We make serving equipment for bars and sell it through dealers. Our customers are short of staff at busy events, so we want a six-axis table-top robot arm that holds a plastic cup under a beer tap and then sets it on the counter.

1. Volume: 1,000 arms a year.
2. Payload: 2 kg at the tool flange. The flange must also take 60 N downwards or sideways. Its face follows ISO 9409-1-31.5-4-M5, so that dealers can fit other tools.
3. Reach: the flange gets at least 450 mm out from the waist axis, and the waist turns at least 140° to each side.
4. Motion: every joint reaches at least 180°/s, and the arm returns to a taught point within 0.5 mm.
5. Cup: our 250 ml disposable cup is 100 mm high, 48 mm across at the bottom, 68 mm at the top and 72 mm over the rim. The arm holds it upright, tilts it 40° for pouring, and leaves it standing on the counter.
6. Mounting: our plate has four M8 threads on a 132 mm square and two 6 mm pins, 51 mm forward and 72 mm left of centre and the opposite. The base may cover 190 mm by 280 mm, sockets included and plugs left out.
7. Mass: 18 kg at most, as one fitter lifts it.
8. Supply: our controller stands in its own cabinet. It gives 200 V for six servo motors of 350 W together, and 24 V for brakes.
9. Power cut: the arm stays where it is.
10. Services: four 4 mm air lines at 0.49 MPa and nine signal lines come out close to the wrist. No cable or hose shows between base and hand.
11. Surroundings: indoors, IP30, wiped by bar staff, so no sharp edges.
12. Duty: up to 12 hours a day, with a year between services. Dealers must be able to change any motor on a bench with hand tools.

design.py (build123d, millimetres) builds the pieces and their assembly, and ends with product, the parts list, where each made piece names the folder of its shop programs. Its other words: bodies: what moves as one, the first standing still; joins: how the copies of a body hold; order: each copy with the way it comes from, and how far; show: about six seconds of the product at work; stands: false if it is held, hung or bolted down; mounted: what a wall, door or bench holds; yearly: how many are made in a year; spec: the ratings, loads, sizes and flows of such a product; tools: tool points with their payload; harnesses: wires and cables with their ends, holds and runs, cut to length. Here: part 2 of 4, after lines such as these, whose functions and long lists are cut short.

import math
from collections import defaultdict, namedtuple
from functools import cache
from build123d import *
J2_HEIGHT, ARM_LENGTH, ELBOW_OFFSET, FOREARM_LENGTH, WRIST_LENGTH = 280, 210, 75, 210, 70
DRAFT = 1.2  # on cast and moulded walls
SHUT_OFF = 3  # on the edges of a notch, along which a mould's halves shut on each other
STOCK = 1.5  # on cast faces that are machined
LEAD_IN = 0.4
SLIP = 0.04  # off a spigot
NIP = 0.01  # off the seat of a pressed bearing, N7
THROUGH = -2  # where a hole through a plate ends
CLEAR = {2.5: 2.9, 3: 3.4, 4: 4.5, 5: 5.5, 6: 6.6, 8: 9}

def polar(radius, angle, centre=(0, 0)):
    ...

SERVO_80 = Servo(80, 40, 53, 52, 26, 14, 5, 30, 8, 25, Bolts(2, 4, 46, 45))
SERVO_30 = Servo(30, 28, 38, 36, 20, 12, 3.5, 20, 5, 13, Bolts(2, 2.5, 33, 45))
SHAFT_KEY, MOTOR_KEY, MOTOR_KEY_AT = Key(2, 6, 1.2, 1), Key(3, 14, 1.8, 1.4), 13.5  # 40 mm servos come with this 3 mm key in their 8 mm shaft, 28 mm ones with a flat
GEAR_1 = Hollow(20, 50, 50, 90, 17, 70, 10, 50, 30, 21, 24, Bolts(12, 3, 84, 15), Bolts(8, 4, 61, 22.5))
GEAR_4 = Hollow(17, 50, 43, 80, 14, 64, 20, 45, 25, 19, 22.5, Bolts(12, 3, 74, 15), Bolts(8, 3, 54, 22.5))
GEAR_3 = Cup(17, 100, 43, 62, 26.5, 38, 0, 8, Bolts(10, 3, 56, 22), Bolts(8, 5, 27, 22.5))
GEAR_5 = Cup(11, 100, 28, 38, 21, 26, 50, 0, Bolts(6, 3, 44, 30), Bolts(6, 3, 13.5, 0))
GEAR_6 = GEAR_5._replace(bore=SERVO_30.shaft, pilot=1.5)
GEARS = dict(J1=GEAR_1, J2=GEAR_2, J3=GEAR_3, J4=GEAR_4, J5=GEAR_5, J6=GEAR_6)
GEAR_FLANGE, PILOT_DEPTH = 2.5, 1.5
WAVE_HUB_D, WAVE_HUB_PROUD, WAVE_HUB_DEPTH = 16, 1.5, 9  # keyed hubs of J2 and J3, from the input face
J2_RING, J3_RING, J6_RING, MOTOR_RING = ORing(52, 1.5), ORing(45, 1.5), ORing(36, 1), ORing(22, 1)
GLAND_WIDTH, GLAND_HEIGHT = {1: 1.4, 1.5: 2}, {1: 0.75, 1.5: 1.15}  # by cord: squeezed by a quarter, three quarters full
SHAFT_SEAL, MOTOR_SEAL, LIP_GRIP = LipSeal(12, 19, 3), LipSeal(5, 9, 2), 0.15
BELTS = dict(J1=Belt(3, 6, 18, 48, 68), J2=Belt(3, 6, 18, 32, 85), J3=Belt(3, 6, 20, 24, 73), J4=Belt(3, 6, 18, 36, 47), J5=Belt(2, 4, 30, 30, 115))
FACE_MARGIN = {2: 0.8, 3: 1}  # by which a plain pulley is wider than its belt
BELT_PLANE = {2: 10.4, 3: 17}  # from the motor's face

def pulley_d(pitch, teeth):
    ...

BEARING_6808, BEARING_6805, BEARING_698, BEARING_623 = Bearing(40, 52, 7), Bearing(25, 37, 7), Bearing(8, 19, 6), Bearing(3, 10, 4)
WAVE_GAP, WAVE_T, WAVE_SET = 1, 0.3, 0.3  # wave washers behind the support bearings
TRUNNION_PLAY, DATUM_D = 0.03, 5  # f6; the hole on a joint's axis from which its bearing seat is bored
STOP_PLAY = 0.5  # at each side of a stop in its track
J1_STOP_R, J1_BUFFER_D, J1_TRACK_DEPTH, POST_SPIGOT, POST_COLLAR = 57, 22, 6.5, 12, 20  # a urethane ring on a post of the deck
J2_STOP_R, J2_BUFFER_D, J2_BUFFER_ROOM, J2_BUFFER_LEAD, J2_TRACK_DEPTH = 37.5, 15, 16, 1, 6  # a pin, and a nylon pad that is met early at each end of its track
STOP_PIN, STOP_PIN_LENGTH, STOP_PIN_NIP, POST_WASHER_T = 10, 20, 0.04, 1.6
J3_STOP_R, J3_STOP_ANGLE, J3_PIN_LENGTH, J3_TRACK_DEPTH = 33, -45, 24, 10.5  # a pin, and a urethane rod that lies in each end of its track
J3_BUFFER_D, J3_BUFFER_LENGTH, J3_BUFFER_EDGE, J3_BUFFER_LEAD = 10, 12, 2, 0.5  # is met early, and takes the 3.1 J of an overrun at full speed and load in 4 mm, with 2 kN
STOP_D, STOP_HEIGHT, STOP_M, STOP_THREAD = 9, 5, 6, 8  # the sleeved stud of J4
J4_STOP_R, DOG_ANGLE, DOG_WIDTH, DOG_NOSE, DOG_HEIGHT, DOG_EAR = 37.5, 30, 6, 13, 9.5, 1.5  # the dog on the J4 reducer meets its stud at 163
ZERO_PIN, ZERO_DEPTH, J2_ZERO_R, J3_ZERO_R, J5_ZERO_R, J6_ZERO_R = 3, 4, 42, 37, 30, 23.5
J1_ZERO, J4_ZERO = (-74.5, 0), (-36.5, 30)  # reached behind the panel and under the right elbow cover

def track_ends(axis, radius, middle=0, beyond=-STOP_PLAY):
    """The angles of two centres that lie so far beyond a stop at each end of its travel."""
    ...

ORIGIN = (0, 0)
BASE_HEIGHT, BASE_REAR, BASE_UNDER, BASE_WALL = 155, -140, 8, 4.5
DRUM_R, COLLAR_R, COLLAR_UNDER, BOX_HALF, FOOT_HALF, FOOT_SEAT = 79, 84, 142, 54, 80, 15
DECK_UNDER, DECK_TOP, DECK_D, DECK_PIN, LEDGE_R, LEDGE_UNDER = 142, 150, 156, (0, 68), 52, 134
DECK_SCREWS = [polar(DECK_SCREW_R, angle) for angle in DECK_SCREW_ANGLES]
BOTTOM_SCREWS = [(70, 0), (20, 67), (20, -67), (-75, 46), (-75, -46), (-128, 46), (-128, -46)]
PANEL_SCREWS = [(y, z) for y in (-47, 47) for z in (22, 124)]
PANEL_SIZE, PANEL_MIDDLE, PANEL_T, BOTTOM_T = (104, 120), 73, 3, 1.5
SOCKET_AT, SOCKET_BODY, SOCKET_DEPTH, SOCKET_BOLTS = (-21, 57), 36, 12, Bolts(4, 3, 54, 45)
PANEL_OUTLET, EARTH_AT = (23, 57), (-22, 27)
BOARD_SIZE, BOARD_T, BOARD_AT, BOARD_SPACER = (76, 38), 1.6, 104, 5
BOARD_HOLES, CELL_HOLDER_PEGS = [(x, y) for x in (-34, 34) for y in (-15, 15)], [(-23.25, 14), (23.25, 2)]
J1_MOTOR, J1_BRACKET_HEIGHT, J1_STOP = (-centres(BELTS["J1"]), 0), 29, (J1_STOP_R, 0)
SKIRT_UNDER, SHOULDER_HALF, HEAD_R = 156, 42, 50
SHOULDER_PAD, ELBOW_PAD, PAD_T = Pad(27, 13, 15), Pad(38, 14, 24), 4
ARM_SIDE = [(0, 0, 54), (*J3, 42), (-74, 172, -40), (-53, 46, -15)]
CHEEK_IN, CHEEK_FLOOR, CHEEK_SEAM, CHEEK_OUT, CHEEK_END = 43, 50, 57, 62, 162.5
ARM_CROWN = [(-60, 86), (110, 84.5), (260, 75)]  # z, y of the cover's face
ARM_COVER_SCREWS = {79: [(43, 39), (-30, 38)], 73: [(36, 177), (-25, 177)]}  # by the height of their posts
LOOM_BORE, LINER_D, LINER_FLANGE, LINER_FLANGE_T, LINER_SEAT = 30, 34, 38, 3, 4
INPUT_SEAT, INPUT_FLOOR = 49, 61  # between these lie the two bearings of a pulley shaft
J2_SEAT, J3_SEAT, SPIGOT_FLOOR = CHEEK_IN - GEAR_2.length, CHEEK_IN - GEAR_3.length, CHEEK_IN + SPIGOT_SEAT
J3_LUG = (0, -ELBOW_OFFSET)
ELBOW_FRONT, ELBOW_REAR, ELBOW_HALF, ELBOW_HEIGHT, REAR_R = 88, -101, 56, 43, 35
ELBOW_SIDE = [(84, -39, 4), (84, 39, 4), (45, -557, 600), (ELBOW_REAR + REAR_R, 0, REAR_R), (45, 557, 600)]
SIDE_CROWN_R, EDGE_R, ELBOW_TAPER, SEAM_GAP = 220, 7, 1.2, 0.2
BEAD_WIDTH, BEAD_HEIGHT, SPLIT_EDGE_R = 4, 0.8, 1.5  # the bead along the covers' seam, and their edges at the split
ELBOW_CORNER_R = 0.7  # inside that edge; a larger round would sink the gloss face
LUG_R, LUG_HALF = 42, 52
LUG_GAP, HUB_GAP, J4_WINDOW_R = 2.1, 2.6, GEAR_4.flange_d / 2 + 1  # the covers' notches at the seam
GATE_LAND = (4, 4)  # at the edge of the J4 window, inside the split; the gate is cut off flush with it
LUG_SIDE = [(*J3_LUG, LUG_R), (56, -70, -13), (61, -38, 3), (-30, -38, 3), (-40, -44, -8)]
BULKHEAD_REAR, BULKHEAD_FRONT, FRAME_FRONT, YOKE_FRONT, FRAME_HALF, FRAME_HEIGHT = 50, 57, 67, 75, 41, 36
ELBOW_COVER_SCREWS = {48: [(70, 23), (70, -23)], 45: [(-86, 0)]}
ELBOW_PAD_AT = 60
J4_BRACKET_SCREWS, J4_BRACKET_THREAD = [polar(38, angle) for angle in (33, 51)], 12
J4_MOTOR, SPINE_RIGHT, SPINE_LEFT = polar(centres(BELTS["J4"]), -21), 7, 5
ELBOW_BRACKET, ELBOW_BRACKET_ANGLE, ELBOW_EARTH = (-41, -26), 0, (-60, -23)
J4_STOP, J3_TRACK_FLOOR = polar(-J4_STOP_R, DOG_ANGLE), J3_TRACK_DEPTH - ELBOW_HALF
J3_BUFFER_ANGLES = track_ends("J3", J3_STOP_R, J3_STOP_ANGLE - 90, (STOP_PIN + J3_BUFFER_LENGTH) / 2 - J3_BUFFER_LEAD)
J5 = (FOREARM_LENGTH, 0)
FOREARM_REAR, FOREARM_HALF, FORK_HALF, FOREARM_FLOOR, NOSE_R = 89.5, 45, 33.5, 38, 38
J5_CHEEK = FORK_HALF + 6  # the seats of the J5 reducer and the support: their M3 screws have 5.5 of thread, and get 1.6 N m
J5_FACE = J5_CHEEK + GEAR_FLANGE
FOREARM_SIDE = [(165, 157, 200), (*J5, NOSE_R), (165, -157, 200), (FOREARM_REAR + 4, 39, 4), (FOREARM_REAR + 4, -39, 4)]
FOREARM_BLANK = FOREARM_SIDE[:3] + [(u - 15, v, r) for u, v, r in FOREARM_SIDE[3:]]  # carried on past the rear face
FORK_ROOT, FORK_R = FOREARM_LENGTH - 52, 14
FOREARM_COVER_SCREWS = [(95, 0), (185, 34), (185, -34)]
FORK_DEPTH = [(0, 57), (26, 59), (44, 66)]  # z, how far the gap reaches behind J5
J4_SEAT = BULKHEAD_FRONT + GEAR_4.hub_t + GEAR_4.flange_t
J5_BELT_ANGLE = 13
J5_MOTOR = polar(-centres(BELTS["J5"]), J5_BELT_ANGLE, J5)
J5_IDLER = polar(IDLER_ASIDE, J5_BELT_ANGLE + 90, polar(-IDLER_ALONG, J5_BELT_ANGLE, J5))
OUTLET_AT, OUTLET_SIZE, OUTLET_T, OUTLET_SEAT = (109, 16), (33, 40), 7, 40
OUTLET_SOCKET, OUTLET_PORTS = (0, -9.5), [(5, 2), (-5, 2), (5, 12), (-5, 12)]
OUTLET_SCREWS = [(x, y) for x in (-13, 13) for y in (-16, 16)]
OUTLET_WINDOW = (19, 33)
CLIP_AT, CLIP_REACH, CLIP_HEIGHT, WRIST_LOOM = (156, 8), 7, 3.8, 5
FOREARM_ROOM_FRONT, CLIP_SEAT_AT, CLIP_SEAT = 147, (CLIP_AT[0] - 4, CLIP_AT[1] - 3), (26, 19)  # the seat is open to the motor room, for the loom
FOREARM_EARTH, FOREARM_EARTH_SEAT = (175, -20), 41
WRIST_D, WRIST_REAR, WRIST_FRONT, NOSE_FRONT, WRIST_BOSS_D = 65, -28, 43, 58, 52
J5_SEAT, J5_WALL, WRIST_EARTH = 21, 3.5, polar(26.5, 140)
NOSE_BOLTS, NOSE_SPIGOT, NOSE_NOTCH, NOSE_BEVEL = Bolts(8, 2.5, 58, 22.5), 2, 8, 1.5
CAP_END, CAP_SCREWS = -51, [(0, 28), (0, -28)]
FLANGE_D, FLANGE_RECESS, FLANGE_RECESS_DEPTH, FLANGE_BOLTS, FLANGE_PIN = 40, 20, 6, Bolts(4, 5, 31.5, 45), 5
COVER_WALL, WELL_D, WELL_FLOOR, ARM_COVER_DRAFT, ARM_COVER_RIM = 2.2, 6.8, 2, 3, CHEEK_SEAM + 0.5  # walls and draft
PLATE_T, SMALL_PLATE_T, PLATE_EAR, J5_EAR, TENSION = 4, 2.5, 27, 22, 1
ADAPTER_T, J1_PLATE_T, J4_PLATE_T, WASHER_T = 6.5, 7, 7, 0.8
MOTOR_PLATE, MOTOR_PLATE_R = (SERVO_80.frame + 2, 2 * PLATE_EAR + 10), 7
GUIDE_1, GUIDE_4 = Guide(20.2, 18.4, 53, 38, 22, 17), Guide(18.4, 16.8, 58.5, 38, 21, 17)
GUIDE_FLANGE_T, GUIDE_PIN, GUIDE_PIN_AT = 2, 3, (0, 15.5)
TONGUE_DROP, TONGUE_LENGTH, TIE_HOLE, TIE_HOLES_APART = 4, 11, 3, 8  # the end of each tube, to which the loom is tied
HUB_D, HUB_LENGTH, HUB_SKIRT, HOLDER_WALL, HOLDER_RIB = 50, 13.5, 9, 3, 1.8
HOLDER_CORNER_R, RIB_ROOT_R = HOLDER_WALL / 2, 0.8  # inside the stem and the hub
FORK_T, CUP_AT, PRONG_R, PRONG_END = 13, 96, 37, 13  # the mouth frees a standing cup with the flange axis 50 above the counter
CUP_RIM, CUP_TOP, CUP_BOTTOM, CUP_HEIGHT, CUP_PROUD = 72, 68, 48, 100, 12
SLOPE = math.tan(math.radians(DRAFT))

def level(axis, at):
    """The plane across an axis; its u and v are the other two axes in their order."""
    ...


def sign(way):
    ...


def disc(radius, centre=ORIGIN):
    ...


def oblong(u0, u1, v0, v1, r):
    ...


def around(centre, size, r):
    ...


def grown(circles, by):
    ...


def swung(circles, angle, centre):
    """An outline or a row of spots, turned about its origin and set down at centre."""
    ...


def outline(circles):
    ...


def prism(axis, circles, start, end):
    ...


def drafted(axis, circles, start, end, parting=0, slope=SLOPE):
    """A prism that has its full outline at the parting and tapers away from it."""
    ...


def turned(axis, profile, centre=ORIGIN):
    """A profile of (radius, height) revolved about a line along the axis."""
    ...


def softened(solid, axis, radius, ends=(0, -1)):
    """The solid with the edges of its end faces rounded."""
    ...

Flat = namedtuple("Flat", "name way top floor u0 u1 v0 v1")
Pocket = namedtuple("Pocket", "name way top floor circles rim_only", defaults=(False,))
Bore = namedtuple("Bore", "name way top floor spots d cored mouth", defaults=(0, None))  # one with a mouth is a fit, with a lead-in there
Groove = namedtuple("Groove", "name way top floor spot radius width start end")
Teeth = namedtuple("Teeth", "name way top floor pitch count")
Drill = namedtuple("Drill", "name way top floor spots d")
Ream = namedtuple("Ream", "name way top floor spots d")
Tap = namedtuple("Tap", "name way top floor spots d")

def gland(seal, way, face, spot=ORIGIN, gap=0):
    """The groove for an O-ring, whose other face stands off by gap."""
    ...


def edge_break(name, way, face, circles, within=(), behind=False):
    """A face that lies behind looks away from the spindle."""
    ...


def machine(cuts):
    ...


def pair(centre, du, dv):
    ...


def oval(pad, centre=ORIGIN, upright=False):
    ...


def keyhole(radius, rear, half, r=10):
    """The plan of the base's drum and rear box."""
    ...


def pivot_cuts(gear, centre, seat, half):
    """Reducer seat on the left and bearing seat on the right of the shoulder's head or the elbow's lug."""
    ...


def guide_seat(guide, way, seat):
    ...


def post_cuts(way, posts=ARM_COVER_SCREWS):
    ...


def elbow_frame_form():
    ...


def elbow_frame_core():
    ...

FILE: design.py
ELBOW_FRAME_CUTS = [  # seats and holes
    *pivot_cuts(GEAR_3, J3_LUG, J3_SEAT, ELBOW_HALF),
    *[Pocket("pocket of a J3 buffer", "-Y", -ELBOW_HALF, J3_TRACK_FLOOR, swung(around((J3_STOP_R, 0), (J3_BUFFER_D + 2 * STOP_PLAY, J3_BUFFER_LENGTH), J3_BUFFER_EDGE + 0.3), angle, J3_LUG))
      for angle in J3_BUFFER_ANGLES],
    Groove("J3 stop track", "-Y", -ELBOW_HALF, J3_TRACK_FLOOR, J3_LUG, J3_STOP_R, STOP_PIN + 2 * STOP_PLAY, *track_ends("J3", J3_STOP_R, J3_STOP_ANGLE - 90, STOP_PIN - 2)),
    Ream("J3 zero hole", "+Y", ELBOW_HALF, ELBOW_HALF - ZERO_DEPTH, [(0, -ELBOW_OFFSET - J3_ZERO_R)], ZERO_PIN),
    *post_cuts("+Y", ELBOW_COVER_SCREWS),
    *post_cuts("-Y", ELBOW_COVER_SCREWS),
    *[Pocket("back of the bulkhead", way, sign(way) * FRAME_HALF, 0, oblong(BULKHEAD_REAR - 18, BULKHEAD_REAR, -34.5, 46, 6.5), rim_only=True) for way in ("+Y", "-Y")],
    Bore("seats of bracket and earth", "-Y", -SPINE_RIGHT - STOCK, -SPINE_RIGHT, [ELBOW_BRACKET, ELBOW_EARTH], 12),
    Tap("earth", "-Y", -SPINE_RIGHT, -SPINE_RIGHT + 7, [ELBOW_EARTH], 4),
    Tap("bracket", "-Y", -SPINE_RIGHT, -SPINE_RIGHT + 8, [ELBOW_BRACKET], 5),
    Bore("front face", "+X", YOKE_FRONT + 4, FRAME_FRONT, [ORIGIN], 2 * (J4_STOP_R + STOP_PLAY) + STOP_D),
    *[Pocket("flanks of the cover posts", "+X", YOKE_FRONT + 4, FRAME_FRONT, around(ORIGIN, size, 6.5), rim_only=True) for size in ((100, 34), (58, 96))],
    Tap("J4 stop", "+X", FRAME_FRONT, FRAME_FRONT - 10, [J4_STOP], STOP_M),
    Bore("room for the J4 reducer", "+X", FRAME_FRONT, BULKHEAD_FRONT, [ORIGIN], GEAR_4.hub_d + 2),
    Bore("J4 pilot", "+X", BULKHEAD_FRONT, BULKHEAD_REAR - 3, [ORIGIN], GEAR_4.pilot, 0, BULKHEAD_FRONT),
    Drill("J4 screws", "+X", BULKHEAD_FRONT, BULKHEAD_REAR - 3, GEAR_4.hub_bolts.spots(), CLEAR[3]),
    Bore("ways for the tap", "+X", FRAME_FRONT, BULKHEAD_REAR + J4_BRACKET_THREAD, J4_BRACKET_SCREWS, 5),
    Tap("motor bracket", "+X", BULKHEAD_REAR + J4_BRACKET_THREAD, BULKHEAD_REAR - 2, J4_BRACKET_SCREWS, 4),
    Bore("way for the reamer", "+X", YOKE_FRONT, BULKHEAD_REAR + 12, [J4_ZERO], 5),
    Ream("J4 zero hole", "+X", BULKHEAD_REAR + 12, BULKHEAD_REAR - 1, [J4_ZERO], ZERO_PIN),
    Flat("seat of the oval pad", "+Z", ELBOW_HEIGHT, ELBOW_HEIGHT - PAD_T, ELBOW_PAD_AT - 10, ELBOW_PAD_AT + 10, -20, 20),
    Tap("oval pad", "+Z", ELBOW_HEIGHT - PAD_T, ELBOW_HEIGHT - PAD_T - 7, pair((ELBOW_PAD_AT, 0), 0, ELBOW_PAD.holes / 2), 4),
]


def make_elbow_frame():
    with BuildPart() as frame:
        add(elbow_frame_form())
        add(elbow_frame_core(), mode=Mode.SUBTRACT)
        machine(ELBOW_FRAME_CUTS)
    return frame.part


def fork_gap(z, depth):
    half, r = FORK_HALF - STOCK - SLOPE * (ELBOW_HEIGHT - abs(z)), FORK_R
    corner = FOREARM_LENGTH - math.sqrt((depth - r + 0.5) ** 2 - (half - r) ** 2)
    return level("Z", z) * outline([(270, 5 - half, 5), (270, half - 5, 5), (corner, half - r, r), (*J5, depth), (corner, r - half, r)])


@cache
def forearm_form():
    stations = [(-z, depth) for z, depth in FORK_DEPTH[:0:-1]] + FORK_DEPTH
    with BuildPart() as form:
        add(prism("Y", FOREARM_BLANK, -60, 60))
        add(drafted("Z", oblong(FOREARM_REAR - 2.5, 270, -FOREARM_HALF - 2.5, FOREARM_HALF + 2.5, 3), -50, 50), mode=Mode.INTERSECT)
        loft([fork_gap(z, depth) for z, depth in stations], ruled=True, mode=Mode.SUBTRACT)
    return form.part


@cache
def forearm_core():
    tray = [(170, -33, 5), (185, -34, -5.5), (198, -30, 4), (*J5, NOSE_R - 4.5), (198, 30, 4), (185, 34, -5.5), (170, 33, 5), (106, 33, 5), (106, -33, 5)]
    room = [(135, -31, 6.5), (FOREARM_ROOM_FRONT - 6, -22, 6), (FOREARM_ROOM_FRONT - 6, 20, 6), (135, 29, 6.5), (105, 29.5, 6), (105, -31.5, 6)]
    with BuildPart() as core:
        for hand in (1, -1):
            add(softened(prism("Y", tray, hand * (FOREARM_FLOOR + STOCK), hand * 62), "Y", 2))
        add(softened(prism("Y", room, -FOREARM_FLOOR - 3, 31), "Y", 2))
        add(prism("Y", swung(oblong(-17, 17, -16, 16, 5), J5_BELT_ANGLE, J5_MOTOR), 25, 42))
        add(prism("Y", disc(5.5, FOREARM_EARTH), -FOREARM_EARTH_SEAT - STOCK, -FOREARM_FLOOR), mode=Mode.SUBTRACT)
        add(prism("Y", disc(GEAR_5.flange_d / 2 + 0.5, J5), -J5_CHEEK - STOCK, J5_CHEEK + STOCK), mode=Mode.SUBTRACT)
    return core.part


J5_PLATE_SCREWS = swung(pair(ORIGIN, J5_EAR, 0), J5_BELT_ANGLE, J5_MOTOR)
UNDER_OUTLET = GEAR_4.flange_bolts.spots()[2]
FOREARM_CUTS = [  # seats and holes
    *[cut for way, out in (("+Y", 1), ("-Y", -1)) for cut in (
        Flat("cover face", way, out * (FOREARM_HALF + 3), out * FOREARM_HALF, FOREARM_REAR - 4, FOREARM_LENGTH + NOSE_R + 1, -44, 44),
        edge_break("the cover face", way, out * FOREARM_HALF, FOREARM_BLANK),
        edge_break("the fork", way, out * FORK_HALF, FOREARM_BLANK, [oblong(FORK_ROOT + FORK_R, 270, -60, 60, 1)], behind=True),
        Bore("seat of the flange", way, out * (J5_CHEEK + 3), out * J5_CHEEK, [J5], GEAR_5.flange_d + 3),
        Tap("flange", way, out * J5_CHEEK, out * (FORK_HALF - 4), GEAR_5.case_bolts.spots(J5), 3),
        Tap("cover", way, out * FOREARM_HALF, out * (FOREARM_HALF - 7), FOREARM_COVER_SCREWS, 3))],
    Bore("both cheeks in line", "+Y", J5_CHEEK, -J5_CHEEK - 2, [J5], GEAR_5.d, 0, J5_CHEEK),
    Pocket("seat of the motor plate", "+Y", FOREARM_HALF, FOREARM_FLOOR, swung([(23, 0, 7), (12, 11, 7), (-12, 11, 7), (-23, 0, 7), (-12, -9, 7), (12, -9, 7)], J5_BELT_ANGLE, J5_MOTOR)),
    Tap("motor plate", "+Y", FOREARM_FLOOR, FOREARM_FLOOR - 8.5, J5_PLATE_SCREWS, 3),
    Bore("idler seat", "+Y", FOREARM_FLOOR + 2, FOREARM_FLOOR, [J5_IDLER], 8),
    Tap("idler", "+Y", FOREARM_FLOOR, FORK_HALF - 4, [J5_IDLER], 3),
    Pocket("clip seat", "-Y", -FOREARM_FLOOR - 2, -FOREARM_FLOOR, around(CLIP_SEAT_AT, CLIP_SEAT, 6.5)),
    edge_break("the clip seat", "-Y", -FOREARM_FLOOR, oblong(FOREARM_ROOM_FRONT, FOREARM_LENGTH, -NOSE_R, NOSE_R, 1), [grown(around(CLIP_SEAT_AT, CLIP_SEAT, 4), -3)]),
    Tap("clip", "-Y", -FOREARM_FLOOR, -FOREARM_FLOOR + 6, [CLIP_AT], 3),
    Bore("earth seat", "-Y", -FOREARM_EARTH_SEAT - STOCK, -FOREARM_EARTH_SEAT, [FOREARM_EARTH], 12),
    Tap("earth", "-Y", -FOREARM_EARTH_SEAT, -FORK_HALF + 4, [FOREARM_EARTH], 4),
    Ream("J5 zero hole", "-Y", -FOREARM_FLOOR - STOCK, -FORK_HALF + 4, [(FOREARM_LENGTH + J5_ZERO_R, 0)], ZERO_PIN),
    Pocket("inside of the fork", "+Z", ELBOW_HEIGHT + 1, 0, oblong(FORK_ROOT, FOREARM_LENGTH + 55, -FORK_HALF, FORK_HALF, FORK_R), rim_only=True),
    Pocket("seat of the outlet", "+Z", ELBOW_HEIGHT + 1, OUTLET_SEAT, grown(around(OUTLET_AT, OUTLET_SIZE, 3), 0.3)),
    Pocket("outlet window", "+Z", OUTLET_SEAT, 30, around(OUTLET_AT, OUTLET_WINDOW, 3.3)),
    Tap("outlet", "+Z", OUTLET_SEAT, OUTLET_SEAT - 6, swung(OUTLET_SCREWS, 0, OUTLET_AT), 2.5),
    Pocket("inside of the fork", "-Z", -ELBOW_HEIGHT - 1, 0, oblong(FORK_ROOT, FOREARM_LENGTH + 55, -FORK_HALF, FORK_HALF, FORK_R), rim_only=True),
    Flat("rear face", "-X", FOREARM_REAR - 3, FOREARM_REAR, -48, 48, -44, 44),
    Bore("J4 pilot", "-X", FOREARM_REAR, J4_SEAT, [ORIGIN], GEAR_4.flange_d, 0, FOREARM_REAR),
    edge_break("the rear face", "-X", FOREARM_REAR, around(ORIGIN, (2 * FOREARM_HALF, 2 * ELBOW_HEIGHT), 1)),
    *guide_seat(GUIDE_4, "-X", J4_SEAT),
    Ream("J4 zero hole", "-X", FOREARM_REAR, FOREARM_REAR + ZERO_DEPTH, [J4_ZERO], ZERO_PIN),
    Tap("J4 reducer", "-X", J4_SEAT, J4_SEAT + 7, [spot for spot in GEAR_4.flange_bolts.spots() if spot != UNDER_OUTLET], 3),
    Tap("J4 reducer, into the outlet window", "-X", J4_SEAT, J4_SEAT + 10, [UNDER_OUTLET], 3),
]


def make_forearm():
    with BuildPart() as forearm:
        add(forearm_form())
        add(forearm_core(), mode=Mode.SUBTRACT)
        machine(FOREARM_CUTS)
    return forearm.part


@cache
def wrist_body_form():
    with BuildPart() as form:
        add(prism("X", disc(WRIST_D / 2), WRIST_REAR - 5, WRIST_FRONT + 5))
        add(drafted("Y", oblong(WRIST_REAR - 2, WRIST_FRONT + 2, -50, 50, 5), -40, 40), mode=Mode.INTERSECT)
        add(drafted("Y", disc(WRIST_BOSS_D / 2), -WRIST_D / 2 - STOCK, WRIST_D / 2 + STOCK))
    return form.part


@cache
def wrist_body_core():
    with BuildPart() as core:
        add(turned("X", [(0, -50), (23, -50), (23, -19), (27, -14), (27, 24), (23, 29), (23, 65), (0, 65)]))
        add(prism("Z", oblong(-22, 25, J5_SEAT - J5_WALL - STOCK, 40, 4), -40, 40), mode=Mode.SUBTRACT)
        add(prism("Z", oblong(-22, 32, -40, -23.5, 4), -40, 40), mode=Mode.SUBTRACT)
    return core.part


WRIST_BODY_CUTS = [  # seats and holes
    Flat("front face", "+X", WRIST_FRONT + 3, WRIST_FRONT, -34, 34, -34, 34),
    Bore("seat of the J6 drive", "+X", WRIST_FRONT, WRIST_FRONT - 15, [ORIGIN], GEAR_6.flange_d, 42, WRIST_FRONT),
    Tap("nose", "+X", WRIST_FRONT, WRIST_FRONT - 6, NOSE_BOLTS.spots(), NOSE_BOLTS.m),
    Flat("rear face", "-X", WRIST_REAR - 3, WRIST_REAR, -34, 34, -34, 34),
    Tap("cap", "-X", WRIST_REAR, WRIST_REAR + 7, CAP_SCREWS, 3),
    Tap("earth", "-X", WRIST_REAR, WRIST_REAR + 6.5, [WRIST_EARTH], 3),
    *[Flat("side face", way, sign(way) * (WRIST_D / 2 + STOCK), sign(way) * (WRIST_D / 2 + 0.2), -27, 27, -27, 27) for way in ("+Y", "-Y")],
    Bore("room for the J5 reducer", "+Y", FORK_HALF, J5_SEAT + PILOT_DEPTH, [ORIGIN], GEAR_5.d + 2),
    Bore("output pilot", "+Y", J5_SEAT + PILOT_DEPTH, J5_SEAT, [ORIGIN], GEAR_5.out_d, 0, J5_SEAT + PILOT_DEPTH),
    Drill("output screws", "+Y", J5_SEAT, J5_SEAT - J5_WALL - 2, GEAR_5.out_bolts.spots(), CLEAR[3]),
    Ream("datum hole", "+Y", J5_SEAT, J5_SEAT - J5_WALL - 3, [ORIGIN], DATUM_D),
    Ream("J5 zero hole", "-Y", -WRIST_D / 2, 4 - WRIST_D / 2, [(J5_ZERO_R, 0)], ZERO_PIN),
    Bore("loom way", "-Y", -FORK_HALF, -18, [ORIGIN], BEARING_6805.d - 4),
    Bore("bearing seat", "-Y", -FORK_HALF, -WRIST_D / 2 + BEARING_6805.width, [ORIGIN], BEARING_6805.d - NIP, 31, -WRIST_D / 2 - 0.2),
    Bore("seat of the output screws", "-Y", J5_SEAT - J5_WALL - 2, J5_SEAT - J5_WALL, [ORIGIN], 21),
]


def make_wrist_body():
    with BuildPart() as wrist:
        add(wrist_body_form())
        add(wrist_body_core(), mode=Mode.SUBTRACT)
        machine(WRIST_BODY_CUTS)
    return wrist.part


# ======== Moulded covers. Each is its skin less the room inside; the screws sit in wells.

def well(spot, radius, mouths):
    """A well that has a mouth is a notch, open to the outside there."""
    return [(*spot, radius), (*mouths[spot], radius)] if spot in mouths else disc(radius, spot)


def wells(axis, seats, out=1, mouths=()):
    return [drafted(axis, well(spot, WELL_D / 2, mouths), seat + out * WELL_FLOOR, seat + out * 30, seat + out * WELL_FLOOR, -SLOPE) for spot, seat in seats]


def well_bosses(axis, seats, out=1, mouths=()):
    return [drafted(axis, well(spot, WELL_D / 2 + 1.4, mouths), seat, seat + out * 30, seat, -SLOPE) for spot, seat in seats]


def screw_holes(axis, seats, m=3, out=1):
    return [prism(axis, disc(CLEAR[m] / 2 + 0.2, spot), seat - out, seat + out * WELL_FLOOR) for spot, seat in seats]


ARM_SEATS = [(spot, height) for height, spots in ARM_COVER_SCREWS.items() for spot in spots]
ELBOW_SEATS = [(spot, height) for height, spots in ELBOW_COVER_SCREWS.items() for spot in spots]
FOREARM_SEATS = [(spot, FOREARM_HALF) for spot in FOREARM_COVER_SCREWS]
FOREARM_MOUTHS = {FOREARM_COVER_SCREWS[0]: (ELBOW_FRONT, 0)}  # the rear screw sits in a notch at the split


def dome(side, rim, crown, inset, draft=DRAFT):
    """A cover's skin, or with inset its room: the side outline drawn up from the rim to the crown, with a round edge."""
    with BuildPart() as body:
        add(drafted("Y", grown(side, -inset), rim, 100, rim, math.tan(math.radians(draft))))
        add(crown, mode=Mode.INTERSECT)
        fillet(body.faces().sort_by(Axis.Y)[-1].edges(), EDGE_R - inset)
    return body.part


def arm_crown(inset):
    with BuildPart() as crown:
        with BuildSketch(Plane.YZ):
            with BuildLine():
                arc = ThreePointArc(*[(y - inset, z) for z, y in ARM_CROWN])
                Polyline(arc @ 1, (0, ARM_CROWN[2][0]), (0, ARM_CROWN[0][0]), arc @ 0)
            make_face()
        extrude(amount=70, both=True)
    return crown.part


def side_crown(inset):
    return prism("X", disc(SIDE_CROWN_R - inset, (ELBOW_HALF - SIDE_CROWN_R, 0)), -150, 300)


def run_on(side, ends, by):
    """A side outline whose square end is carried on, so that the round edge runs out there."""
    return [(u + by, v - math.copysign(8, v), r + 8) if k in ends else (u, v, r) for k, (u, v, r) in enumerate(side)]


def split_edge(skin, end, radius=SPLIT_EDGE_R):
    """A skin or a room with its edge rounded where elbow and forearm part."""
    return skin.solid().fillet(radius, skin.faces().sort_by(Axis.X)[end].edges().sort_by(Axis.Y)[1:])


@cache
def arm_cover_skin():
    return dome(ARM_SIDE, ARM_COVER_RIM, arm_crown(0), 0, ARM_COVER_DRAFT).cut(*wells("Y", ARM_SEATS))


@cache
def arm_cover_room():
    return dome(ARM_SIDE, ARM_COVER_RIM, arm_crown(COVER_WALL), COVER_WALL, ARM_COVER_DRAFT).cut(*well_bosses("Y", ARM_SEATS)).fuse(*screw_holes("Y", ARM_SEATS))


@cache
def make_arm_cover_left():
    with BuildPart() as cover:
        add(arm_cover_skin())
        add(arm_cover_room(), mode=Mode.SUBTRACT)
    return cover.part


def make_arm_cover_right():
    with BuildPart() as cover:
        mirror(make_arm_cover_left(), Plane.XZ)
    return cover.part


def elbow_dome(inset):
    crown = side_crown(inset).rotate(Axis((ELBOW_FRONT, ELBOW_HALF, 0), (0, 0, 1)), ELBOW_TAPER)
    return dome(run_on(ELBOW_SIDE, (0, 1), 20), SEAM_GAP, crown, inset) & drafted("Y", oblong(-150, ELBOW_FRONT - inset, -80, 80, 5), 0, 70, 0, SLOPE / 2)


@cache
def elbow_cover_skin():
    bead = softened(drafted("Y", grown(ELBOW_SIDE, BEAD_HEIGHT), SEAM_GAP, BEAD_WIDTH / 2, SEAM_GAP), "Y", BEAD_HEIGHT * 0.75, [-1])
    with BuildPart() as skin:
        add(split_edge(elbow_dome(0), -1))
        add(bead & prism("Y", oblong(-150, ELBOW_PAD_AT, -80, 80, 5), 0, BEAD_WIDTH))
        add(prism("X", around((J4_WINDOW_R, 0), GATE_LAND, 0.5), ELBOW_FRONT - 1, ELBOW_FRONT))
        add(wells("Y", ELBOW_SEATS), mode=Mode.SUBTRACT)
    return skin.part


@cache
def elbow_cover_room():
    """The room, with the notches for the lug, the oval pad and the J4 reducer. The mould's parting follows each notch outward."""
    with BuildPart() as room:
        add(split_edge(elbow_dome(COVER_WALL), -1, ELBOW_CORNER_R))
        add(well_bosses("Y", ELBOW_SEATS), mode=Mode.SUBTRACT)
        add(screw_holes("Y", ELBOW_SEATS))
        add([drafted("Y", notch, 0, 60, 0, math.tan(math.radians(SHUT_OFF))) for notch in (grown(LUG_SIDE, LUG_GAP), disc(LUG_R + HUB_GAP, J3_LUG))])
        add(prism("Z", grown(oval(ELBOW_PAD, (ELBOW_PAD_AT, 0), upright=True), 0.5), 30, 80))
        add(prism("X", disc(J4_WINDOW_R), 80, 125))
    return room.part


@cache
def make_elbow_cover_left():
    with BuildPart() as cover:
        add(elbow_cover_skin())
        add(elbow_cover_room(), mode=Mode.SUBTRACT)
    return cover.part


def make_elbow_cover_right():
    with BuildPart() as cover:
        mirror(make_elbow_cover_left(), Plane.XZ)
    return cover.part

def forearm_dome(inset):
    return dome(run_on(FOREARM_SIDE, (3, 4), -20), FOREARM_HALF - 5, side_crown(inset), inset) & drafted("Y", oblong(FOREARM_REAR + inset, 300, -80, 80, 5), FOREARM_HALF, 70, FOREARM_HALF)


@cache
def forearm_cover_skin():
    return split_edge(forearm_dome(0), 0).cut(*wells("Y", FOREARM_SEATS, 1, FOREARM_MOUTHS))


@cache
def forearm_cover_room():
    return forearm_dome(COVER_WALL).cut(*well_bosses("Y", FOREARM_SEATS, 1, FOREARM_MOUTHS)).fuse(*screw_holes("Y", FOREARM_SEATS))


def make_forearm_cover():
    with BuildPart() as cover:
        add(forearm_cover_skin())
        add(forearm_cover_room(), mode=Mode.SUBTRACT)
    return cover.part


def cap_dome(inset):
    r = WRIST_D / 2 - inset
    return softened(turned("X", [(0, CAP_END + inset), (r - 2, CAP_END + inset), (r, WRIST_REAR), (0, WRIST_REAR)]), "X", 13 - inset, [0])


CAP_SEATS = [(spot, WRIST_REAR) for spot in CAP_SCREWS]
CAP_MOUTHS = {(y, z): (y, 1.5 * z) for y, z in CAP_SCREWS}


@cache
def wrist_cap_skin():
    return cap_dome(0).cut(*wells("X", CAP_SEATS, -1, CAP_MOUTHS))


@cache
def wrist_cap_room():
    return cap_dome(COVER_WALL).cut(*well_bosses("X", CAP_SEATS, -1, CAP_MOUTHS)).fuse(*screw_holes("X", CAP_SEATS, 3, -1))


def make_wrist_cap():
    with BuildPart() as cap:
        add(wrist_cap_skin())
        add(wrist_cap_room(), mode=Mode.SUBTRACT)
    return cap.part


# ======== Tool

def cup_r(z):
    """The cup's radius at a height above the flange axis."""
    return CUP_TOP / 2 - (CUP_TOP - CUP_BOTTOM) / 2 * (CUP_PROUD - z) / CUP_HEIGHT


def cup_seat():
    """The cup's own taper, which locks by friction when the cup is tilted."""
    return turned("Z", [(0, -FORK_T), (cup_r(-FORK_T), -FORK_T), (cup_r(FORK_T), FORK_T), (0, FORK_T)], (CUP_AT, 0))


@cache
def cup_holder_skin():
    with BuildPart() as skin:
        add(drafted("Z", [(CUP_AT, 0, PRONG_R), (30, 124, -100), (4, 22, 2), (4, -22, 2), (30, -124, -100)], -FORK_T / 2, FORK_T / 2))
        add(drafted("Z", oblong(-20, CUP_AT + PRONG_END, -50, 50, 5), -10, 10), mode=Mode.INTERSECT)
        add(cup_seat(), mode=Mode.SUBTRACT)
        add(prism("X", disc(HUB_D / 2), -20, 20) & drafted("Z", oblong(-HUB_SKIRT, HUB_LENGTH, -40, 40, 5), -30, 30, 0, SLOPE / 2))
    return skin.part


@cache
def cup_holder_room():
    plan = [(18, -17.5, 4), (30, -124, -102.2), (71.5, -27.9, 1.9), (CUP_AT, 0, -35.2), (71.5, 27.9, 1.9), (30, 124, -102.2), (18, 17.5, 4)]
    with BuildPart() as room:
        add(softened(drafted("Z", plan, -FORK_T / 2, FORK_T / 2 - HOLDER_WALL, -FORK_T / 2), "Z", HOLDER_CORNER_R, [-1]))
        add(drafted("Z", oblong(0, CUP_AT, -0.8, 0.8, 0.5), -FORK_T / 2, FORK_T / 2, -FORK_T / 2, -SLOPE), mode=Mode.SUBTRACT)
        fillet(room.edges().filter_by_position(Axis.Y, -HOLDER_RIB, HOLDER_RIB).filter_by_position(Axis.Z, 1 - FORK_T / 2, FORK_T), RIB_ROOT_R)
    return room.part


@cache
def cup_holder_socket():
    """The hollow of the hub, round the bosses that stand on the tool flange. Three ribs meet the pin if the holder is offered the wrong way round."""
    r, pin, floor = HUB_D / 2 - HOLDER_WALL, (0, FLANGE_BOLTS.circle / 2), HUB_LENGTH - HOLDER_WALL
    with BuildPart() as socket:
        add(softened(drafted("X", disc(r + 0.3), -50, floor, floor, -SLOPE / 2), "X", HOLDER_CORNER_R, [-1]))
        add([drafted("X", disc(4.7, spot), 0, floor, 0, -SLOPE / 2) for spot in (*FLANGE_BOLTS.spots(), pin)], mode=Mode.SUBTRACT)
        rib = oblong(-HOLDER_RIB / 2, HOLDER_RIB / 2, pin[1] - 4, HUB_D / 2, 0.5)
        add([drafted("X", swung(rib, angle, ORIGIN), 0, floor, 0, -SLOPE / 2) for angle in (90, 180, 270)], mode=Mode.SUBTRACT)
        add([drafted("X", disc(CLEAR[5] / 2, spot), 0, HUB_LENGTH + 3, 0, SLOPE / 2) for spot in FLANGE_BOLTS.spots()])
        add(drafted("X", disc(FLANGE_PIN / 2 + 0.15, pin), 0, floor, 0, SLOPE / 2))
    return socket.part


def make_cup_holder():
    with BuildPart() as holder:
        add(cup_holder_skin())
        add([cup_holder_room(), cup_holder_socket()], mode=Mode.SUBTRACT)
    return holder.part


def make_beer():
    floor, top = CUP_PROUD - CUP_HEIGHT + 0.5, -40
    with BuildPart() as beer:
        add(turned("Z", [(0, floor), (CUP_BOTTOM / 2 - 0.5, floor), (cup_r(top) - 0.55, top), (0, top)]))
    return beer.part


def make_cup():
    floor, wall = CUP_PROUD - CUP_HEIGHT, 0.5
    with BuildPart() as cup:
        add(turned("Z", [(0, floor), (CUP_BOTTOM / 2, floor), (CUP_TOP / 2, CUP_PROUD), (CUP_TOP / 2 - wall, CUP_PROUD), (CUP_BOTTOM / 2 - wall, floor + wall), (0, floor + wall)]))
        with Locations((0, 0, CUP_PROUD)):
            Torus(CUP_RIM / 2 - 1.2, 1.2)
    return cup.part


# ======== Turned and milled pieces. Profiles are (radius, z): the outside from z = 0 upward, then the bore on the way down.

def lathed(profile, cuts=()):
    with BuildPart() as piece:
        with BuildSketch(Plane.XZ):
            Polygon(*profile, align=None)
        revolve(axis=Axis.Z)
        machine(cuts)
    return piece.part


def broken(profile, edges, by=LEAD_IN):
    """The profile with a chamfer at each of the corners listed."""
    points = []
    for k, point in enumerate(profile):
        ends = (profile[k - 1], profile[(k + 1) % len(profile)])
        points += [tuple(p + (q - p) * by / math.dist(point, end) for p, q in zip(point, end)) for end in ends] if k in edges else [point]
    return points


def ring(bore, d, length):
    return broken([(d / 2, 0), (d / 2, length), (bore / 2, length), (bore / 2, 0)], range(4))


DECK_T = DECK_TOP - DECK_UNDER
DECK = ring(GEAR_1.pilot, DECK_D - 4 * SLIP, DECK_T)
DECK_CUTS = [
    Tap("to the base", "+Z", DECK_T, THROUGH, DECK_SCREWS, 5),
    Ream("pin", "+Z", DECK_T, THROUGH, [DECK_PIN], 4),
    Drill("to the reducer", "+Z", DECK_T, THROUGH, GEAR_1.hub_bolts.spots(), CLEAR[4]),
    Tap("motor bracket", "+Z", DECK_T, THROUGH, pair(J1_MOTOR, 0, PLATE_EAR), 4),
    Ream("stop post", "+Z", DECK_T, THROUGH, [J1_STOP], POST_SPIGOT),
    Ream("J1 zero hole", "+Z", DECK_T, THROUGH, [J1_ZERO], ZERO_PIN),
]


def make_deck():
    return lathed(DECK, DECK_CUTS)


POST_FOOT, POST_SHOULDER = STOP_PLAY - DECK_T, SKIRT_UNDER - DECK_TOP - STOP_PLAY
POST_TOP = POST_SHOULDER + J1_TRACK_DEPTH
POST = broken([((POST_SPIGOT - SLIP) / 2, POST_FOOT), ((POST_SPIGOT - SLIP) / 2, 0), (POST_COLLAR / 2, 0), (POST_COLLAR / 2, POST_SHOULDER),
               (STOP_PIN / 2, POST_SHOULDER), (STOP_PIN / 2, POST_TOP), (0, POST_TOP), (0, POST_FOOT)], (0, 3, 5))
POST_CUTS = [Tap("screw", "-Z", POST_FOOT, POST_FOOT + 7.5, [ORIGIN], 6)]


def make_stop_post():
    return lathed(POST, POST_CUTS)


# The upper arm has little room beyond its range, so the J2 buffers are hard, and cradle the pin between two horns.
# A fast overrun crushes one, and it is then renewed. x points away from the axis, y along the track
J2_CRADLE_R = STOP_PIN / 2 + STOP_PLAY
J2_CRADLE = polar(J2_STOP_R, math.degrees((J2_BUFFER_D / 2 + J2_CRADLE_R) / J2_STOP_R), (-J2_STOP_R, 0))
J2_BUFFER = [(*ORIGIN, J2_BUFFER_D / 2), (9.3, 9.1, -5.5), (3.4, 10.5, 0.5), (*J2_CRADLE, -J2_CRADLE_R), (-5.1, 7.4, 0.5), (-11.1, 6.8, -5.5)]


def make_j2_buffer():
    with BuildPart() as buffer:
        extrude(outline(J2_BUFFER), J2_TRACK_DEPTH / 2, both=True)
    return buffer.part


DOG_SCREWS = GEAR_4.flange_bolts.spots()[:2]
DOG_HOLES = pair(ORIGIN, math.dist(*DOG_SCREWS) / 2, 0)
DOG_OUTLINE = [(*spot, DOG_WIDTH / 2) for spot in DOG_HOLES]
DOG_CUTS = [
    *[Pocket("ear", "+Z", DOG_HEIGHT, DOG_EAR, swung(oblong(DOG_NOSE / 2, DOG_NOSE / 2 + 9, -8, 8, 3.5), angle, ORIGIN), rim_only=True) for angle in (0, 180)],
    Drill("screws", "+Z", DOG_EAR, -0.5, DOG_HOLES, CLEAR[3]),
]


def make_stop_dog():
    with BuildPart() as dog:
        extrude(outline(DOG_OUTLINE), DOG_HEIGHT, (0, 0, 1))
        machine(DOG_CUTS)
    return dog.part


NOSE_LENGTH = NOSE_FRONT - WRIST_FRONT + NOSE_SPIGOT
NOSE = broken([((GEAR_6.flange_d - SLIP) / 2, 0), ((GEAR_6.flange_d - SLIP) / 2, NOSE_SPIGOT), (WRIST_D / 2, NOSE_SPIGOT), (WRIST_D / 2, NOSE_LENGTH - NOSE_BEVEL),
               (WRIST_D / 2 - NOSE_BEVEL, NOSE_LENGTH), (FLANGE_D / 2 + 0.5, NOSE_LENGTH), (FLANGE_D / 2 + 0.5, NOSE_LENGTH - 2.5), (GEAR_6.d / 2, NOSE_LENGTH - 2.5), (GEAR_6.d / 2, 0)], (0, 5, 8))
NOSE_SEAT = NOSE_LENGTH - 4
NOSE_CUTS = [
    Bore("notches for the screw heads", "+Z", NOSE_LENGTH, NOSE_SEAT, NOSE_BOLTS.spots(), NOSE_NOTCH),
    Drill("to the wrist", "+Z", NOSE_SEAT, THROUGH, NOSE_BOLTS.spots(), CLEAR[2.5]),
    Ream("J6 zero hole", "+Z", NOSE_LENGTH, NOSE_LENGTH - 4, [(0, J6_ZERO_R)], ZERO_PIN),
    Tap("J6 reducer", "-Z", 0, 6, GEAR_6.case_bolts.spots(), 3),
]


def make_wrist_nose():
    return lathed(NOSE, NOSE_CUTS)


# The adapter centres the J6 motor on the reducer's pilot: both bores are H6 and turned in one chucking, and its rim stands clear of the wrist.
# An O-ring seals each of its faces
ADAPTER_R, ADAPTER_FLOOR = GEAR_6.flange_d / 2 - 0.2, ADAPTER_T - GEAR_6.pilot - GLAND_HEIGHT[J6_RING.cord]
ADAPTER = broken([(ADAPTER_R, 0), (ADAPTER_R, ADAPTER_T), (GEAR_6.d / 2, ADAPTER_T), (GEAR_6.d / 2, ADAPTER_FLOOR), (SERVO_30.spigot / 2, ADAPTER_FLOOR), (SERVO_30.spigot / 2, 0)], (0, 1, 2, 4, 5), 0.3)
ADAPTER_CUTS = [
    gland(MOTOR_RING, "-Z", 0),
    Drill("to the nose", "-Z", 0, ADAPTER_T + 0.5, GEAR_6.case_bolts.spots(), CLEAR[3]),
    Tap("motor", "-Z", 0, ADAPTER_FLOOR + 1, SERVO_30.bolts.spots(), SERVO_30.bolts.m),
]


def make_motor_adapter():
    return lathed(ADAPTER, ADAPTER_CUTS)


FLANGE_T = WRIST_LENGTH - NOSE_FRONT + PILOT_DEPTH
FLANGE_WEB = PILOT_DEPTH + 3
FLANGE = broken([(FLANGE_D / 2 - 0.01, 0), (FLANGE_D / 2 - 0.01, FLANGE_T), (FLANGE_RECESS / 2, FLANGE_T), (FLANGE_RECESS / 2, FLANGE_T - FLANGE_RECESS_DEPTH), (0, FLANGE_T - FLANGE_RECESS_DEPTH),
                 (0, PILOT_DEPTH), (GEAR_6.out_d / 2, PILOT_DEPTH), (GEAR_6.out_d / 2, 0)], (0, 1, 2, 7))
FLANGE_CUTS = [
    Bore("room for the screw heads", "+Z", FLANGE_T - FLANGE_RECESS_DEPTH, FLANGE_WEB, [ORIGIN], FLANGE_RECESS - 0.6),
    Drill("to the reducer", "+Z", FLANGE_WEB, 0, GEAR_6.out_bolts.spots(), CLEAR[3]),
    Tap("tool screws", "+Z", FLANGE_T, FLANGE_T - 8, FLANGE_BOLTS.spots(), FLANGE_BOLTS.m),
    Ream("tool pin", "+Z", FLANGE_T, FLANGE_T - 7, [(0, FLANGE_BOLTS.circle / 2)], FLANGE_PIN),
]


def make_tool_flange():
    return lathed(FLANGE, FLANGE_CUTS)


TRUNNION_SHOULDER, TRUNNION_BORE, TRUNNION_MOUTH, TRUNNION_STEP = J5_FACE - WRIST_D / 2 - WAVE_GAP, 21, 29, 4
TRUNNION_R, TRUNNION_END = (BEARING_6805.bore - 0.01) / 2, TRUNNION_SHOULDER + WAVE_GAP + BEARING_6805.width
TRUNNION = broken([(GEAR_5.flange_d / 2, 0), (GEAR_5.flange_d / 2, GEAR_FLANGE), ((GEAR_5.d - SLIP) / 2, GEAR_FLANGE), ((GEAR_5.d - SLIP) / 2, TRUNNION_SHOULDER),
                   (TRUNNION_R, TRUNNION_SHOULDER), (TRUNNION_R, TRUNNION_END), (TRUNNION_BORE / 2, TRUNNION_END), (TRUNNION_BORE / 2, TRUNNION_STEP),
                   (TRUNNION_MOUTH / 2, TRUNNION_STEP), (TRUNNION_MOUTH / 2, 0)], (0, 3, 5, 7))
TRUNNION_CUTS = [Drill("to the forearm", "-Z", 0, GEAR_FLANGE + 1, GEAR_5.case_bolts.spots(), CLEAR[3])]


def make_forearm_support():
    return lathed(TRUNNION, TRUNNION_CUTS)


LINER_LENGTH, LINER_R = LINER_FLANGE_T + LINER_SEAT + BEARING_6808.width + 1, LINER_D / 2 + 0.04
LINER = broken([(LINER_FLANGE / 2, 0), (LINER_FLANGE / 2, LINER_FLANGE_T), (LINER_R, LINER_FLANGE_T), (LINER_R, LINER_LENGTH), (LOOM_BORE / 2, LINER_LENGTH),
                (LOOM_BORE / 2, LINER_FLANGE_T), (LINER_FLANGE / 2 - 1.5, 0)], (0, 3, 4, 5, 6), 0.5)


def make_loom_liner():
    return lathed(LINER)


WRIST_LINER_R, WRIST_LINER_RIM, WRIST_LINER_END, WRIST_LOOM_BORE = TRUNNION_BORE / 2 + 0.04, TRUNNION_MOUTH / 2 - 0.2, TRUNNION_END + 0.5, 19
WRIST_LINER = broken([(WRIST_LINER_RIM, 0), (WRIST_LINER_RIM, TRUNNION_STEP), (WRIST_LINER_R, TRUNNION_STEP), (WRIST_LINER_R, WRIST_LINER_END), (WRIST_LOOM_BORE / 2, WRIST_LINER_END),
                      (WRIST_LOOM_BORE / 2, TRUNNION_STEP), (WRIST_LINER_RIM - 1.5, 0)], (0, 3, 4, 5, 6), 0.3)


def make_wrist_liner():
    return lathed(WRIST_LINER)


def guide_profile(guide):
    """z = 0 is the floor of the link's seat, in which the reducer traps the flange."""
    rim, top = guide.flange / 2 - SLIP, GUIDE_FLANGE_T - SLIP
    return broken([(guide.collar / 2, -guide.reach), (guide.collar / 2, 0), (rim, 0), (rim, top), (guide.d / 2, top), (guide.d / 2, GUIDE_FLANGE_T + guide.length),
                   (guide.bore / 2, GUIDE_FLANGE_T + guide.length), (guide.bore / 2, 2 - guide.reach), (guide.bore / 2 + 1, -guide.reach)], (0, 2, 6), 0.3)


GUIDE_CUTS = [Drill("pin", "-Z", 0, GUIDE_FLANGE_T + 1, swung([GUIDE_PIN_AT], 180, ORIGIN), CLEAR[GUIDE_PIN])]


def tie_at(guide):
    return TIE_HOLE + 0.5 - guide.reach


def tongue_cuts(guide):
    return [Pocket("tongue", "-X", -guide.collar / 2, TONGUE_DROP, oblong(-16, 16, -guide.reach - 2, TONGUE_LENGTH - guide.reach, 4.5), rim_only=True),
            Drill("tie holes", "+X", guide.collar / 2, TONGUE_DROP, pair((0, tie_at(guide)), TIE_HOLES_APART / 2, 0), TIE_HOLE)]


def make_j1_guide_tube():
    return lathed(guide_profile(GUIDE_1), tongue_cuts(GUIDE_1) + GUIDE_CUTS)


def make_j4_guide_tube():
    return lathed(guide_profile(GUIDE_4), tongue_cuts(GUIDE_4) + GUIDE_CUTS)


PULLEY_HUB, HUB_WALL = 7, 4


def face_width(belt):
    return belt.width + FACE_MARGIN[belt.pitch]


def hollow_pulley_profile(axis):
    belt, r = BELTS[axis], GEARS[axis].shaft / 2
    rim, width = pulley_d(belt.pitch, belt.large) / 2, face_width(belt)
    return broken([(rim, 0), (rim, width), (r + HUB_WALL, width), (r + HUB_WALL, width + PULLEY_HUB), (r, width + PULLEY_HUB), (r, 0)], (3, 4, 5))


def set_screw_taps(axis):
    r = GEARS[axis].shaft / 2
    return [Tap("set screw", way, sign(way) * (r + HUB_WALL), sign(way) * (r - 1), [(0, face_width(BELTS[axis]) + PULLEY_HUB / 2)], 3) for way in ("+X", "-Y")]


def hollow_pulley_teeth(axis):
    return Teeth("teeth", "-Z", 0, face_width(BELTS[axis]) + 0.1, BELTS[axis].pitch, BELTS[axis].large)


def hollow_pulley(axis):
    return lathed(hollow_pulley_profile(axis), [hollow_pulley_teeth(axis), *set_screw_taps(axis)])


def make_j1_pulley():
    return hollow_pulley("J1")


def make_j4_pulley():
    return hollow_pulley("J4")


# The pulley shaft of J2 and J3, with z as the upper arm's y. An end screw draws the keyed wave generator against the collar,
# and another the keyed pulley, a spacer and both inner rings. The seal runs on the collar, which is hardened and ground, and slides on over its cone
SHAFT_R, SHAFT_COLLAR, DRAW, END_WASHER_T = BEARING_698.bore / 2, 11, 0.2, 1.5
HUB_END, HUB_SEAT, SEAL_LAND_END = CHEEK_IN - WAVE_HUB_DEPTH, CHEEK_IN + WAVE_HUB_PROUD, INPUT_SEAT - 2
PULLEY_SEAT, PULLEY_END = (CHEEK_FLOOR + BELT_PLANE[3] + side * face_width(BELTS["J2"]) / 2 for side in (-1, 1))
KEYS_AT = [(HUB_END + HUB_SEAT) / 2, PULLEY_SEAT + SHAFT_KEY.length / 2]


def shaft_profile(grinding_stock=0):
    land = SHAFT_SEAL.bore / 2 + grinding_stock
    return broken([(SHAFT_R, HUB_END + DRAW), (SHAFT_R, HUB_SEAT), (land, HUB_SEAT), (land, SEAL_LAND_END), (SHAFT_COLLAR / 2, INPUT_SEAT), (SHAFT_R, INPUT_SEAT),
                   (SHAFT_R, PULLEY_END - DRAW), (0, PULLEY_END - DRAW), (0, HUB_END + DRAW)], (0, 6), 0.3)


def key_outline(key, at):
    return [(*spot, key.width / 2) for spot in pair((0, at), 0, (key.length - key.width) / 2)]


def keyway(key, at):
    return Pocket("keyway", "+X", SHAFT_R, SHAFT_R - key.in_shaft, key_outline(key, at), rim_only=True)


KEYWAYS = [keyway(SHAFT_KEY, at) for at in KEYS_AT]
SHAFT_TAPS = [Tap("end screw", "-Z", HUB_END + DRAW, HUB_END + 8, [ORIGIN], 3), Tap("end screw", "+Z", PULLEY_END - DRAW, PULLEY_END - 8, [ORIGIN], 3)]


def make_pulley_shaft():
    return lathed(shaft_profile(), KEYWAYS + SHAFT_TAPS)


# The J1 motor's heat runs through this bridge into the deck. z = 0 is the motor's face; both feet slide under the deck to tension the belt
J1_MOTOR_FACE, J1_FOOT_EDGE = DECK_UNDER - J1_BRACKET_HEIGHT, 21
J1_BRACKET_END = [(16, 16, 5), (10, PLATE_EAR, 5), (-10, PLATE_EAR, 5), (-16, 16, 5)]
J1_BRACKET = J1_BRACKET_END + swung(J1_BRACKET_END, 180, ORIGIN)
J1_BRACKET_SLOTS = [[(*end, CLEAR[4] / 2) for end in pair(spot, TENSION, 0)] for spot in pair(ORIGIN, 0, PLATE_EAR)]
J1_BRACKET_CUTS = [
    Pocket("room for the belt", "+Z", J1_BRACKET_HEIGHT, J1_PLATE_T, oblong(-32, 32, -J1_FOOT_EDGE, J1_FOOT_EDGE, 8.5)),
    Bore("motor pilot", "+Z", J1_PLATE_T, -0.5, [ORIGIN], SERVO_80.spigot + 0.2),
    Tap("motor", "+Z", J1_PLATE_T, -1, SERVO_80.bolts.spots(), SERVO_80.bolts.m),
    *[Pocket("slot", way, top, J1_BRACKET_HEIGHT / 2 - sign(way) * 0.5, slot, rim_only=True) for way, top in (("+Z", J1_BRACKET_HEIGHT), ("-Z", 0)) for slot in J1_BRACKET_SLOTS],
]


def make_j1_motor_bracket():
    with BuildPart() as bracket:
        extrude(outline(J1_BRACKET), J1_BRACKET_HEIGHT, (0, 0, 1))
        machine(J1_BRACKET_CUTS)
    return bracket.part


# The J4 motor's heat runs through this block into the elbow frame. z = 0 is the motor's face; the foot slides on the bulkhead's open back to tension the belt
J4_MOTOR_FACE = BULKHEAD_FRONT - GEAR_4.reach + face_width(BELTS["J4"]) / 2 - BELT_PLANE[BELTS["J4"].pitch]
J4_BRACKET_HEIGHT, J4_FOOT_EDGE = BULKHEAD_REAR - J4_MOTOR_FACE, 26
J4_BRACKET = [(14, -14, 6), (16, 16, 4.5), (10, 42, 4), (-4.5, 42, 4), (-13, 6, 5), (-16, -16, 4.5)]
J4_BRACKET_SLOTS = [[(*end, CLEAR[4] / 2) for end in pair((y - J4_MOTOR[0], z - J4_MOTOR[1]), TENSION, 0)] for y, z in J4_BRACKET_SCREWS]
J4_BRACKET_CUTS = [
    Pocket("room for the belt", "+Z", J4_BRACKET_HEIGHT, J4_PLATE_T, oblong(-30, 30, -30, J4_FOOT_EDGE, 8.5)),
    Bore("motor pilot", "+Z", J4_PLATE_T, -0.5, [ORIGIN], SERVO_80.spigot + 0.2),
    Tap("motor", "+Z", J4_PLATE_T, -1, SERVO_80.bolts.spots(), SERVO_80.bolts.m),
    *[Pocket("slot", way, top, J4_BRACKET_HEIGHT / 2 - sign(way) * 0.5, slot, rim_only=True) for way, top in (("+Z", J4_BRACKET_HEIGHT), ("-Z", 0)) for slot in J4_BRACKET_SLOTS],
]


def make_j4_motor_bracket():
    with BuildPart() as bracket:
        extrude(outline(J4_BRACKET), J4_BRACKET_HEIGHT, (0, 0, 1))
        machine(J4_BRACKET_CUTS)
    return bracket.part


OUTLET_CUTS = [
    Tap("signal socket, M12 x 1", "+Z", OUTLET_T, THROUGH, [OUTLET_SOCKET], 12),
    Tap("air ports, M5", "+Z", OUTLET_T, THROUGH, OUTLET_PORTS, 5),
    Drill("screws", "+Z", OUTLET_T, THROUGH, OUTLET_SCREWS, CLEAR[2.5]),
    Bore("counterbores", "+Z", OUTLET_T, OUTLET_T - 2, OUTLET_SCREWS, 5),
]


def make_outlet_block():
    with BuildPart() as block:
        with BuildSketch():
            RectangleRounded(*OUTLET_SIZE, 3)
        extrude(amount=OUTLET_T)
        machine(OUTLET_CUTS)
    return block.part


COUNTERSINK = 9  # ISO 10642 M4


def oval_pad(pad):
    with BuildPart() as plate:
        extrude(outline(oval(pad)), PAD_T, (0, 0, 1))
        with Locations(*[(*spot, PAD_T) for spot in pair(ORIGIN, pad.holes / 2, 0)]):
            CounterSinkHole(CLEAR[4] / 2, COUNTERSINK / 2, counter_sink_angle=90)
    return plate.part


def make_shoulder_pad():
    return oval_pad(SHOULDER_PAD)


def make_elbow_pad():
    return oval_pad(ELBOW_PAD)


# ======== Sheet metal and the board

def make_bottom_plate():
    with BuildPart() as plate:
        extrude(outline(keyhole(DRUM_R - 2, BASE_REAR + 2, BOX_HALF - 2)), BOTTOM_T, (0, 0, 1))
        with Locations(*BOTTOM_SCREWS):
            Hole(CLEAR[3] / 2)
    return plate.part


PANEL_CUTS = [
    Tap("main socket", "+Z", PANEL_T, THROUGH, SOCKET_BOLTS.spots(SOCKET_AT), 3),
    Tap("outlet", "+Z", PANEL_T, THROUGH, swung(OUTLET_SCREWS, 90, PANEL_OUTLET), 2.5),
    Drill("earth stud", "+Z", PANEL_T, THROUGH, [EARTH_AT], 4),
    Drill("clinch spacers", "+Z", PANEL_T, THROUGH, swung(BOARD_HOLES, 0, (0, BOARD_AT)), 4.2),
]


def make_connector_panel():
    with BuildPart() as panel:
        with BuildSketch():
            with Locations((0, PANEL_MIDDLE)):
                RectangleRounded(*PANEL_SIZE, 5)
            with Locations(SOCKET_AT):
                Circle(SOCKET_BODY / 2 + 0.3, mode=Mode.SUBTRACT)
            with Locations(PANEL_OUTLET):
                RectangleRounded(*OUTLET_WINDOW, 3, rotation=90, mode=Mode.SUBTRACT)
            with Locations(*PANEL_SCREWS):
                Circle(CLEAR[3] / 2, mode=Mode.SUBTRACT)
        extrude(amount=PANEL_T)
        machine(PANEL_CUTS)
    return panel.part


def motor_taps(servo, thickness):
    return [Tap("motor", "+Z", thickness, THROUGH, servo.bolts.spots(), servo.bolts.m)]


def make_motor_plate():
    with BuildPart() as plate:
        with BuildSketch():
            RectangleRounded(*MOTOR_PLATE, MOTOR_PLATE_R)
            Circle(SERVO_80.spigot / 2 + 0.1, mode=Mode.SUBTRACT)
            with Locations(*pair(ORIGIN, 0, PLATE_EAR)):
                SlotCenterToCenter(2 * TENSION, CLEAR[4], mode=Mode.SUBTRACT)
        extrude(amount=PLATE_T)
        machine(motor_taps(SERVO_80, PLATE_T))
    return plate.part


def make_j5_motor_plate():
    with BuildPart() as plate:
        with BuildSketch():
            add(outline([(J5_EAR + 0.5, 0, 5), (11, 11, 4.5), (-11, 11, 4.5), (-J5_EAR - 0.5, 0, 5), (-11, -11, 4.5), (11, -11, 4.5)]))
            Circle(SERVO_30.spigot / 2 + 0.1, mode=Mode.SUBTRACT)
            with Locations(*pair(ORIGIN, J5_EAR, 0)):
                SlotCenterToCenter(2 * TENSION, CLEAR[3], mode=Mode.SUBTRACT)
        extrude(amount=SMALL_PLATE_T)
        machine(motor_taps(SERVO_30, SMALL_PLATE_T))
    return plate.part
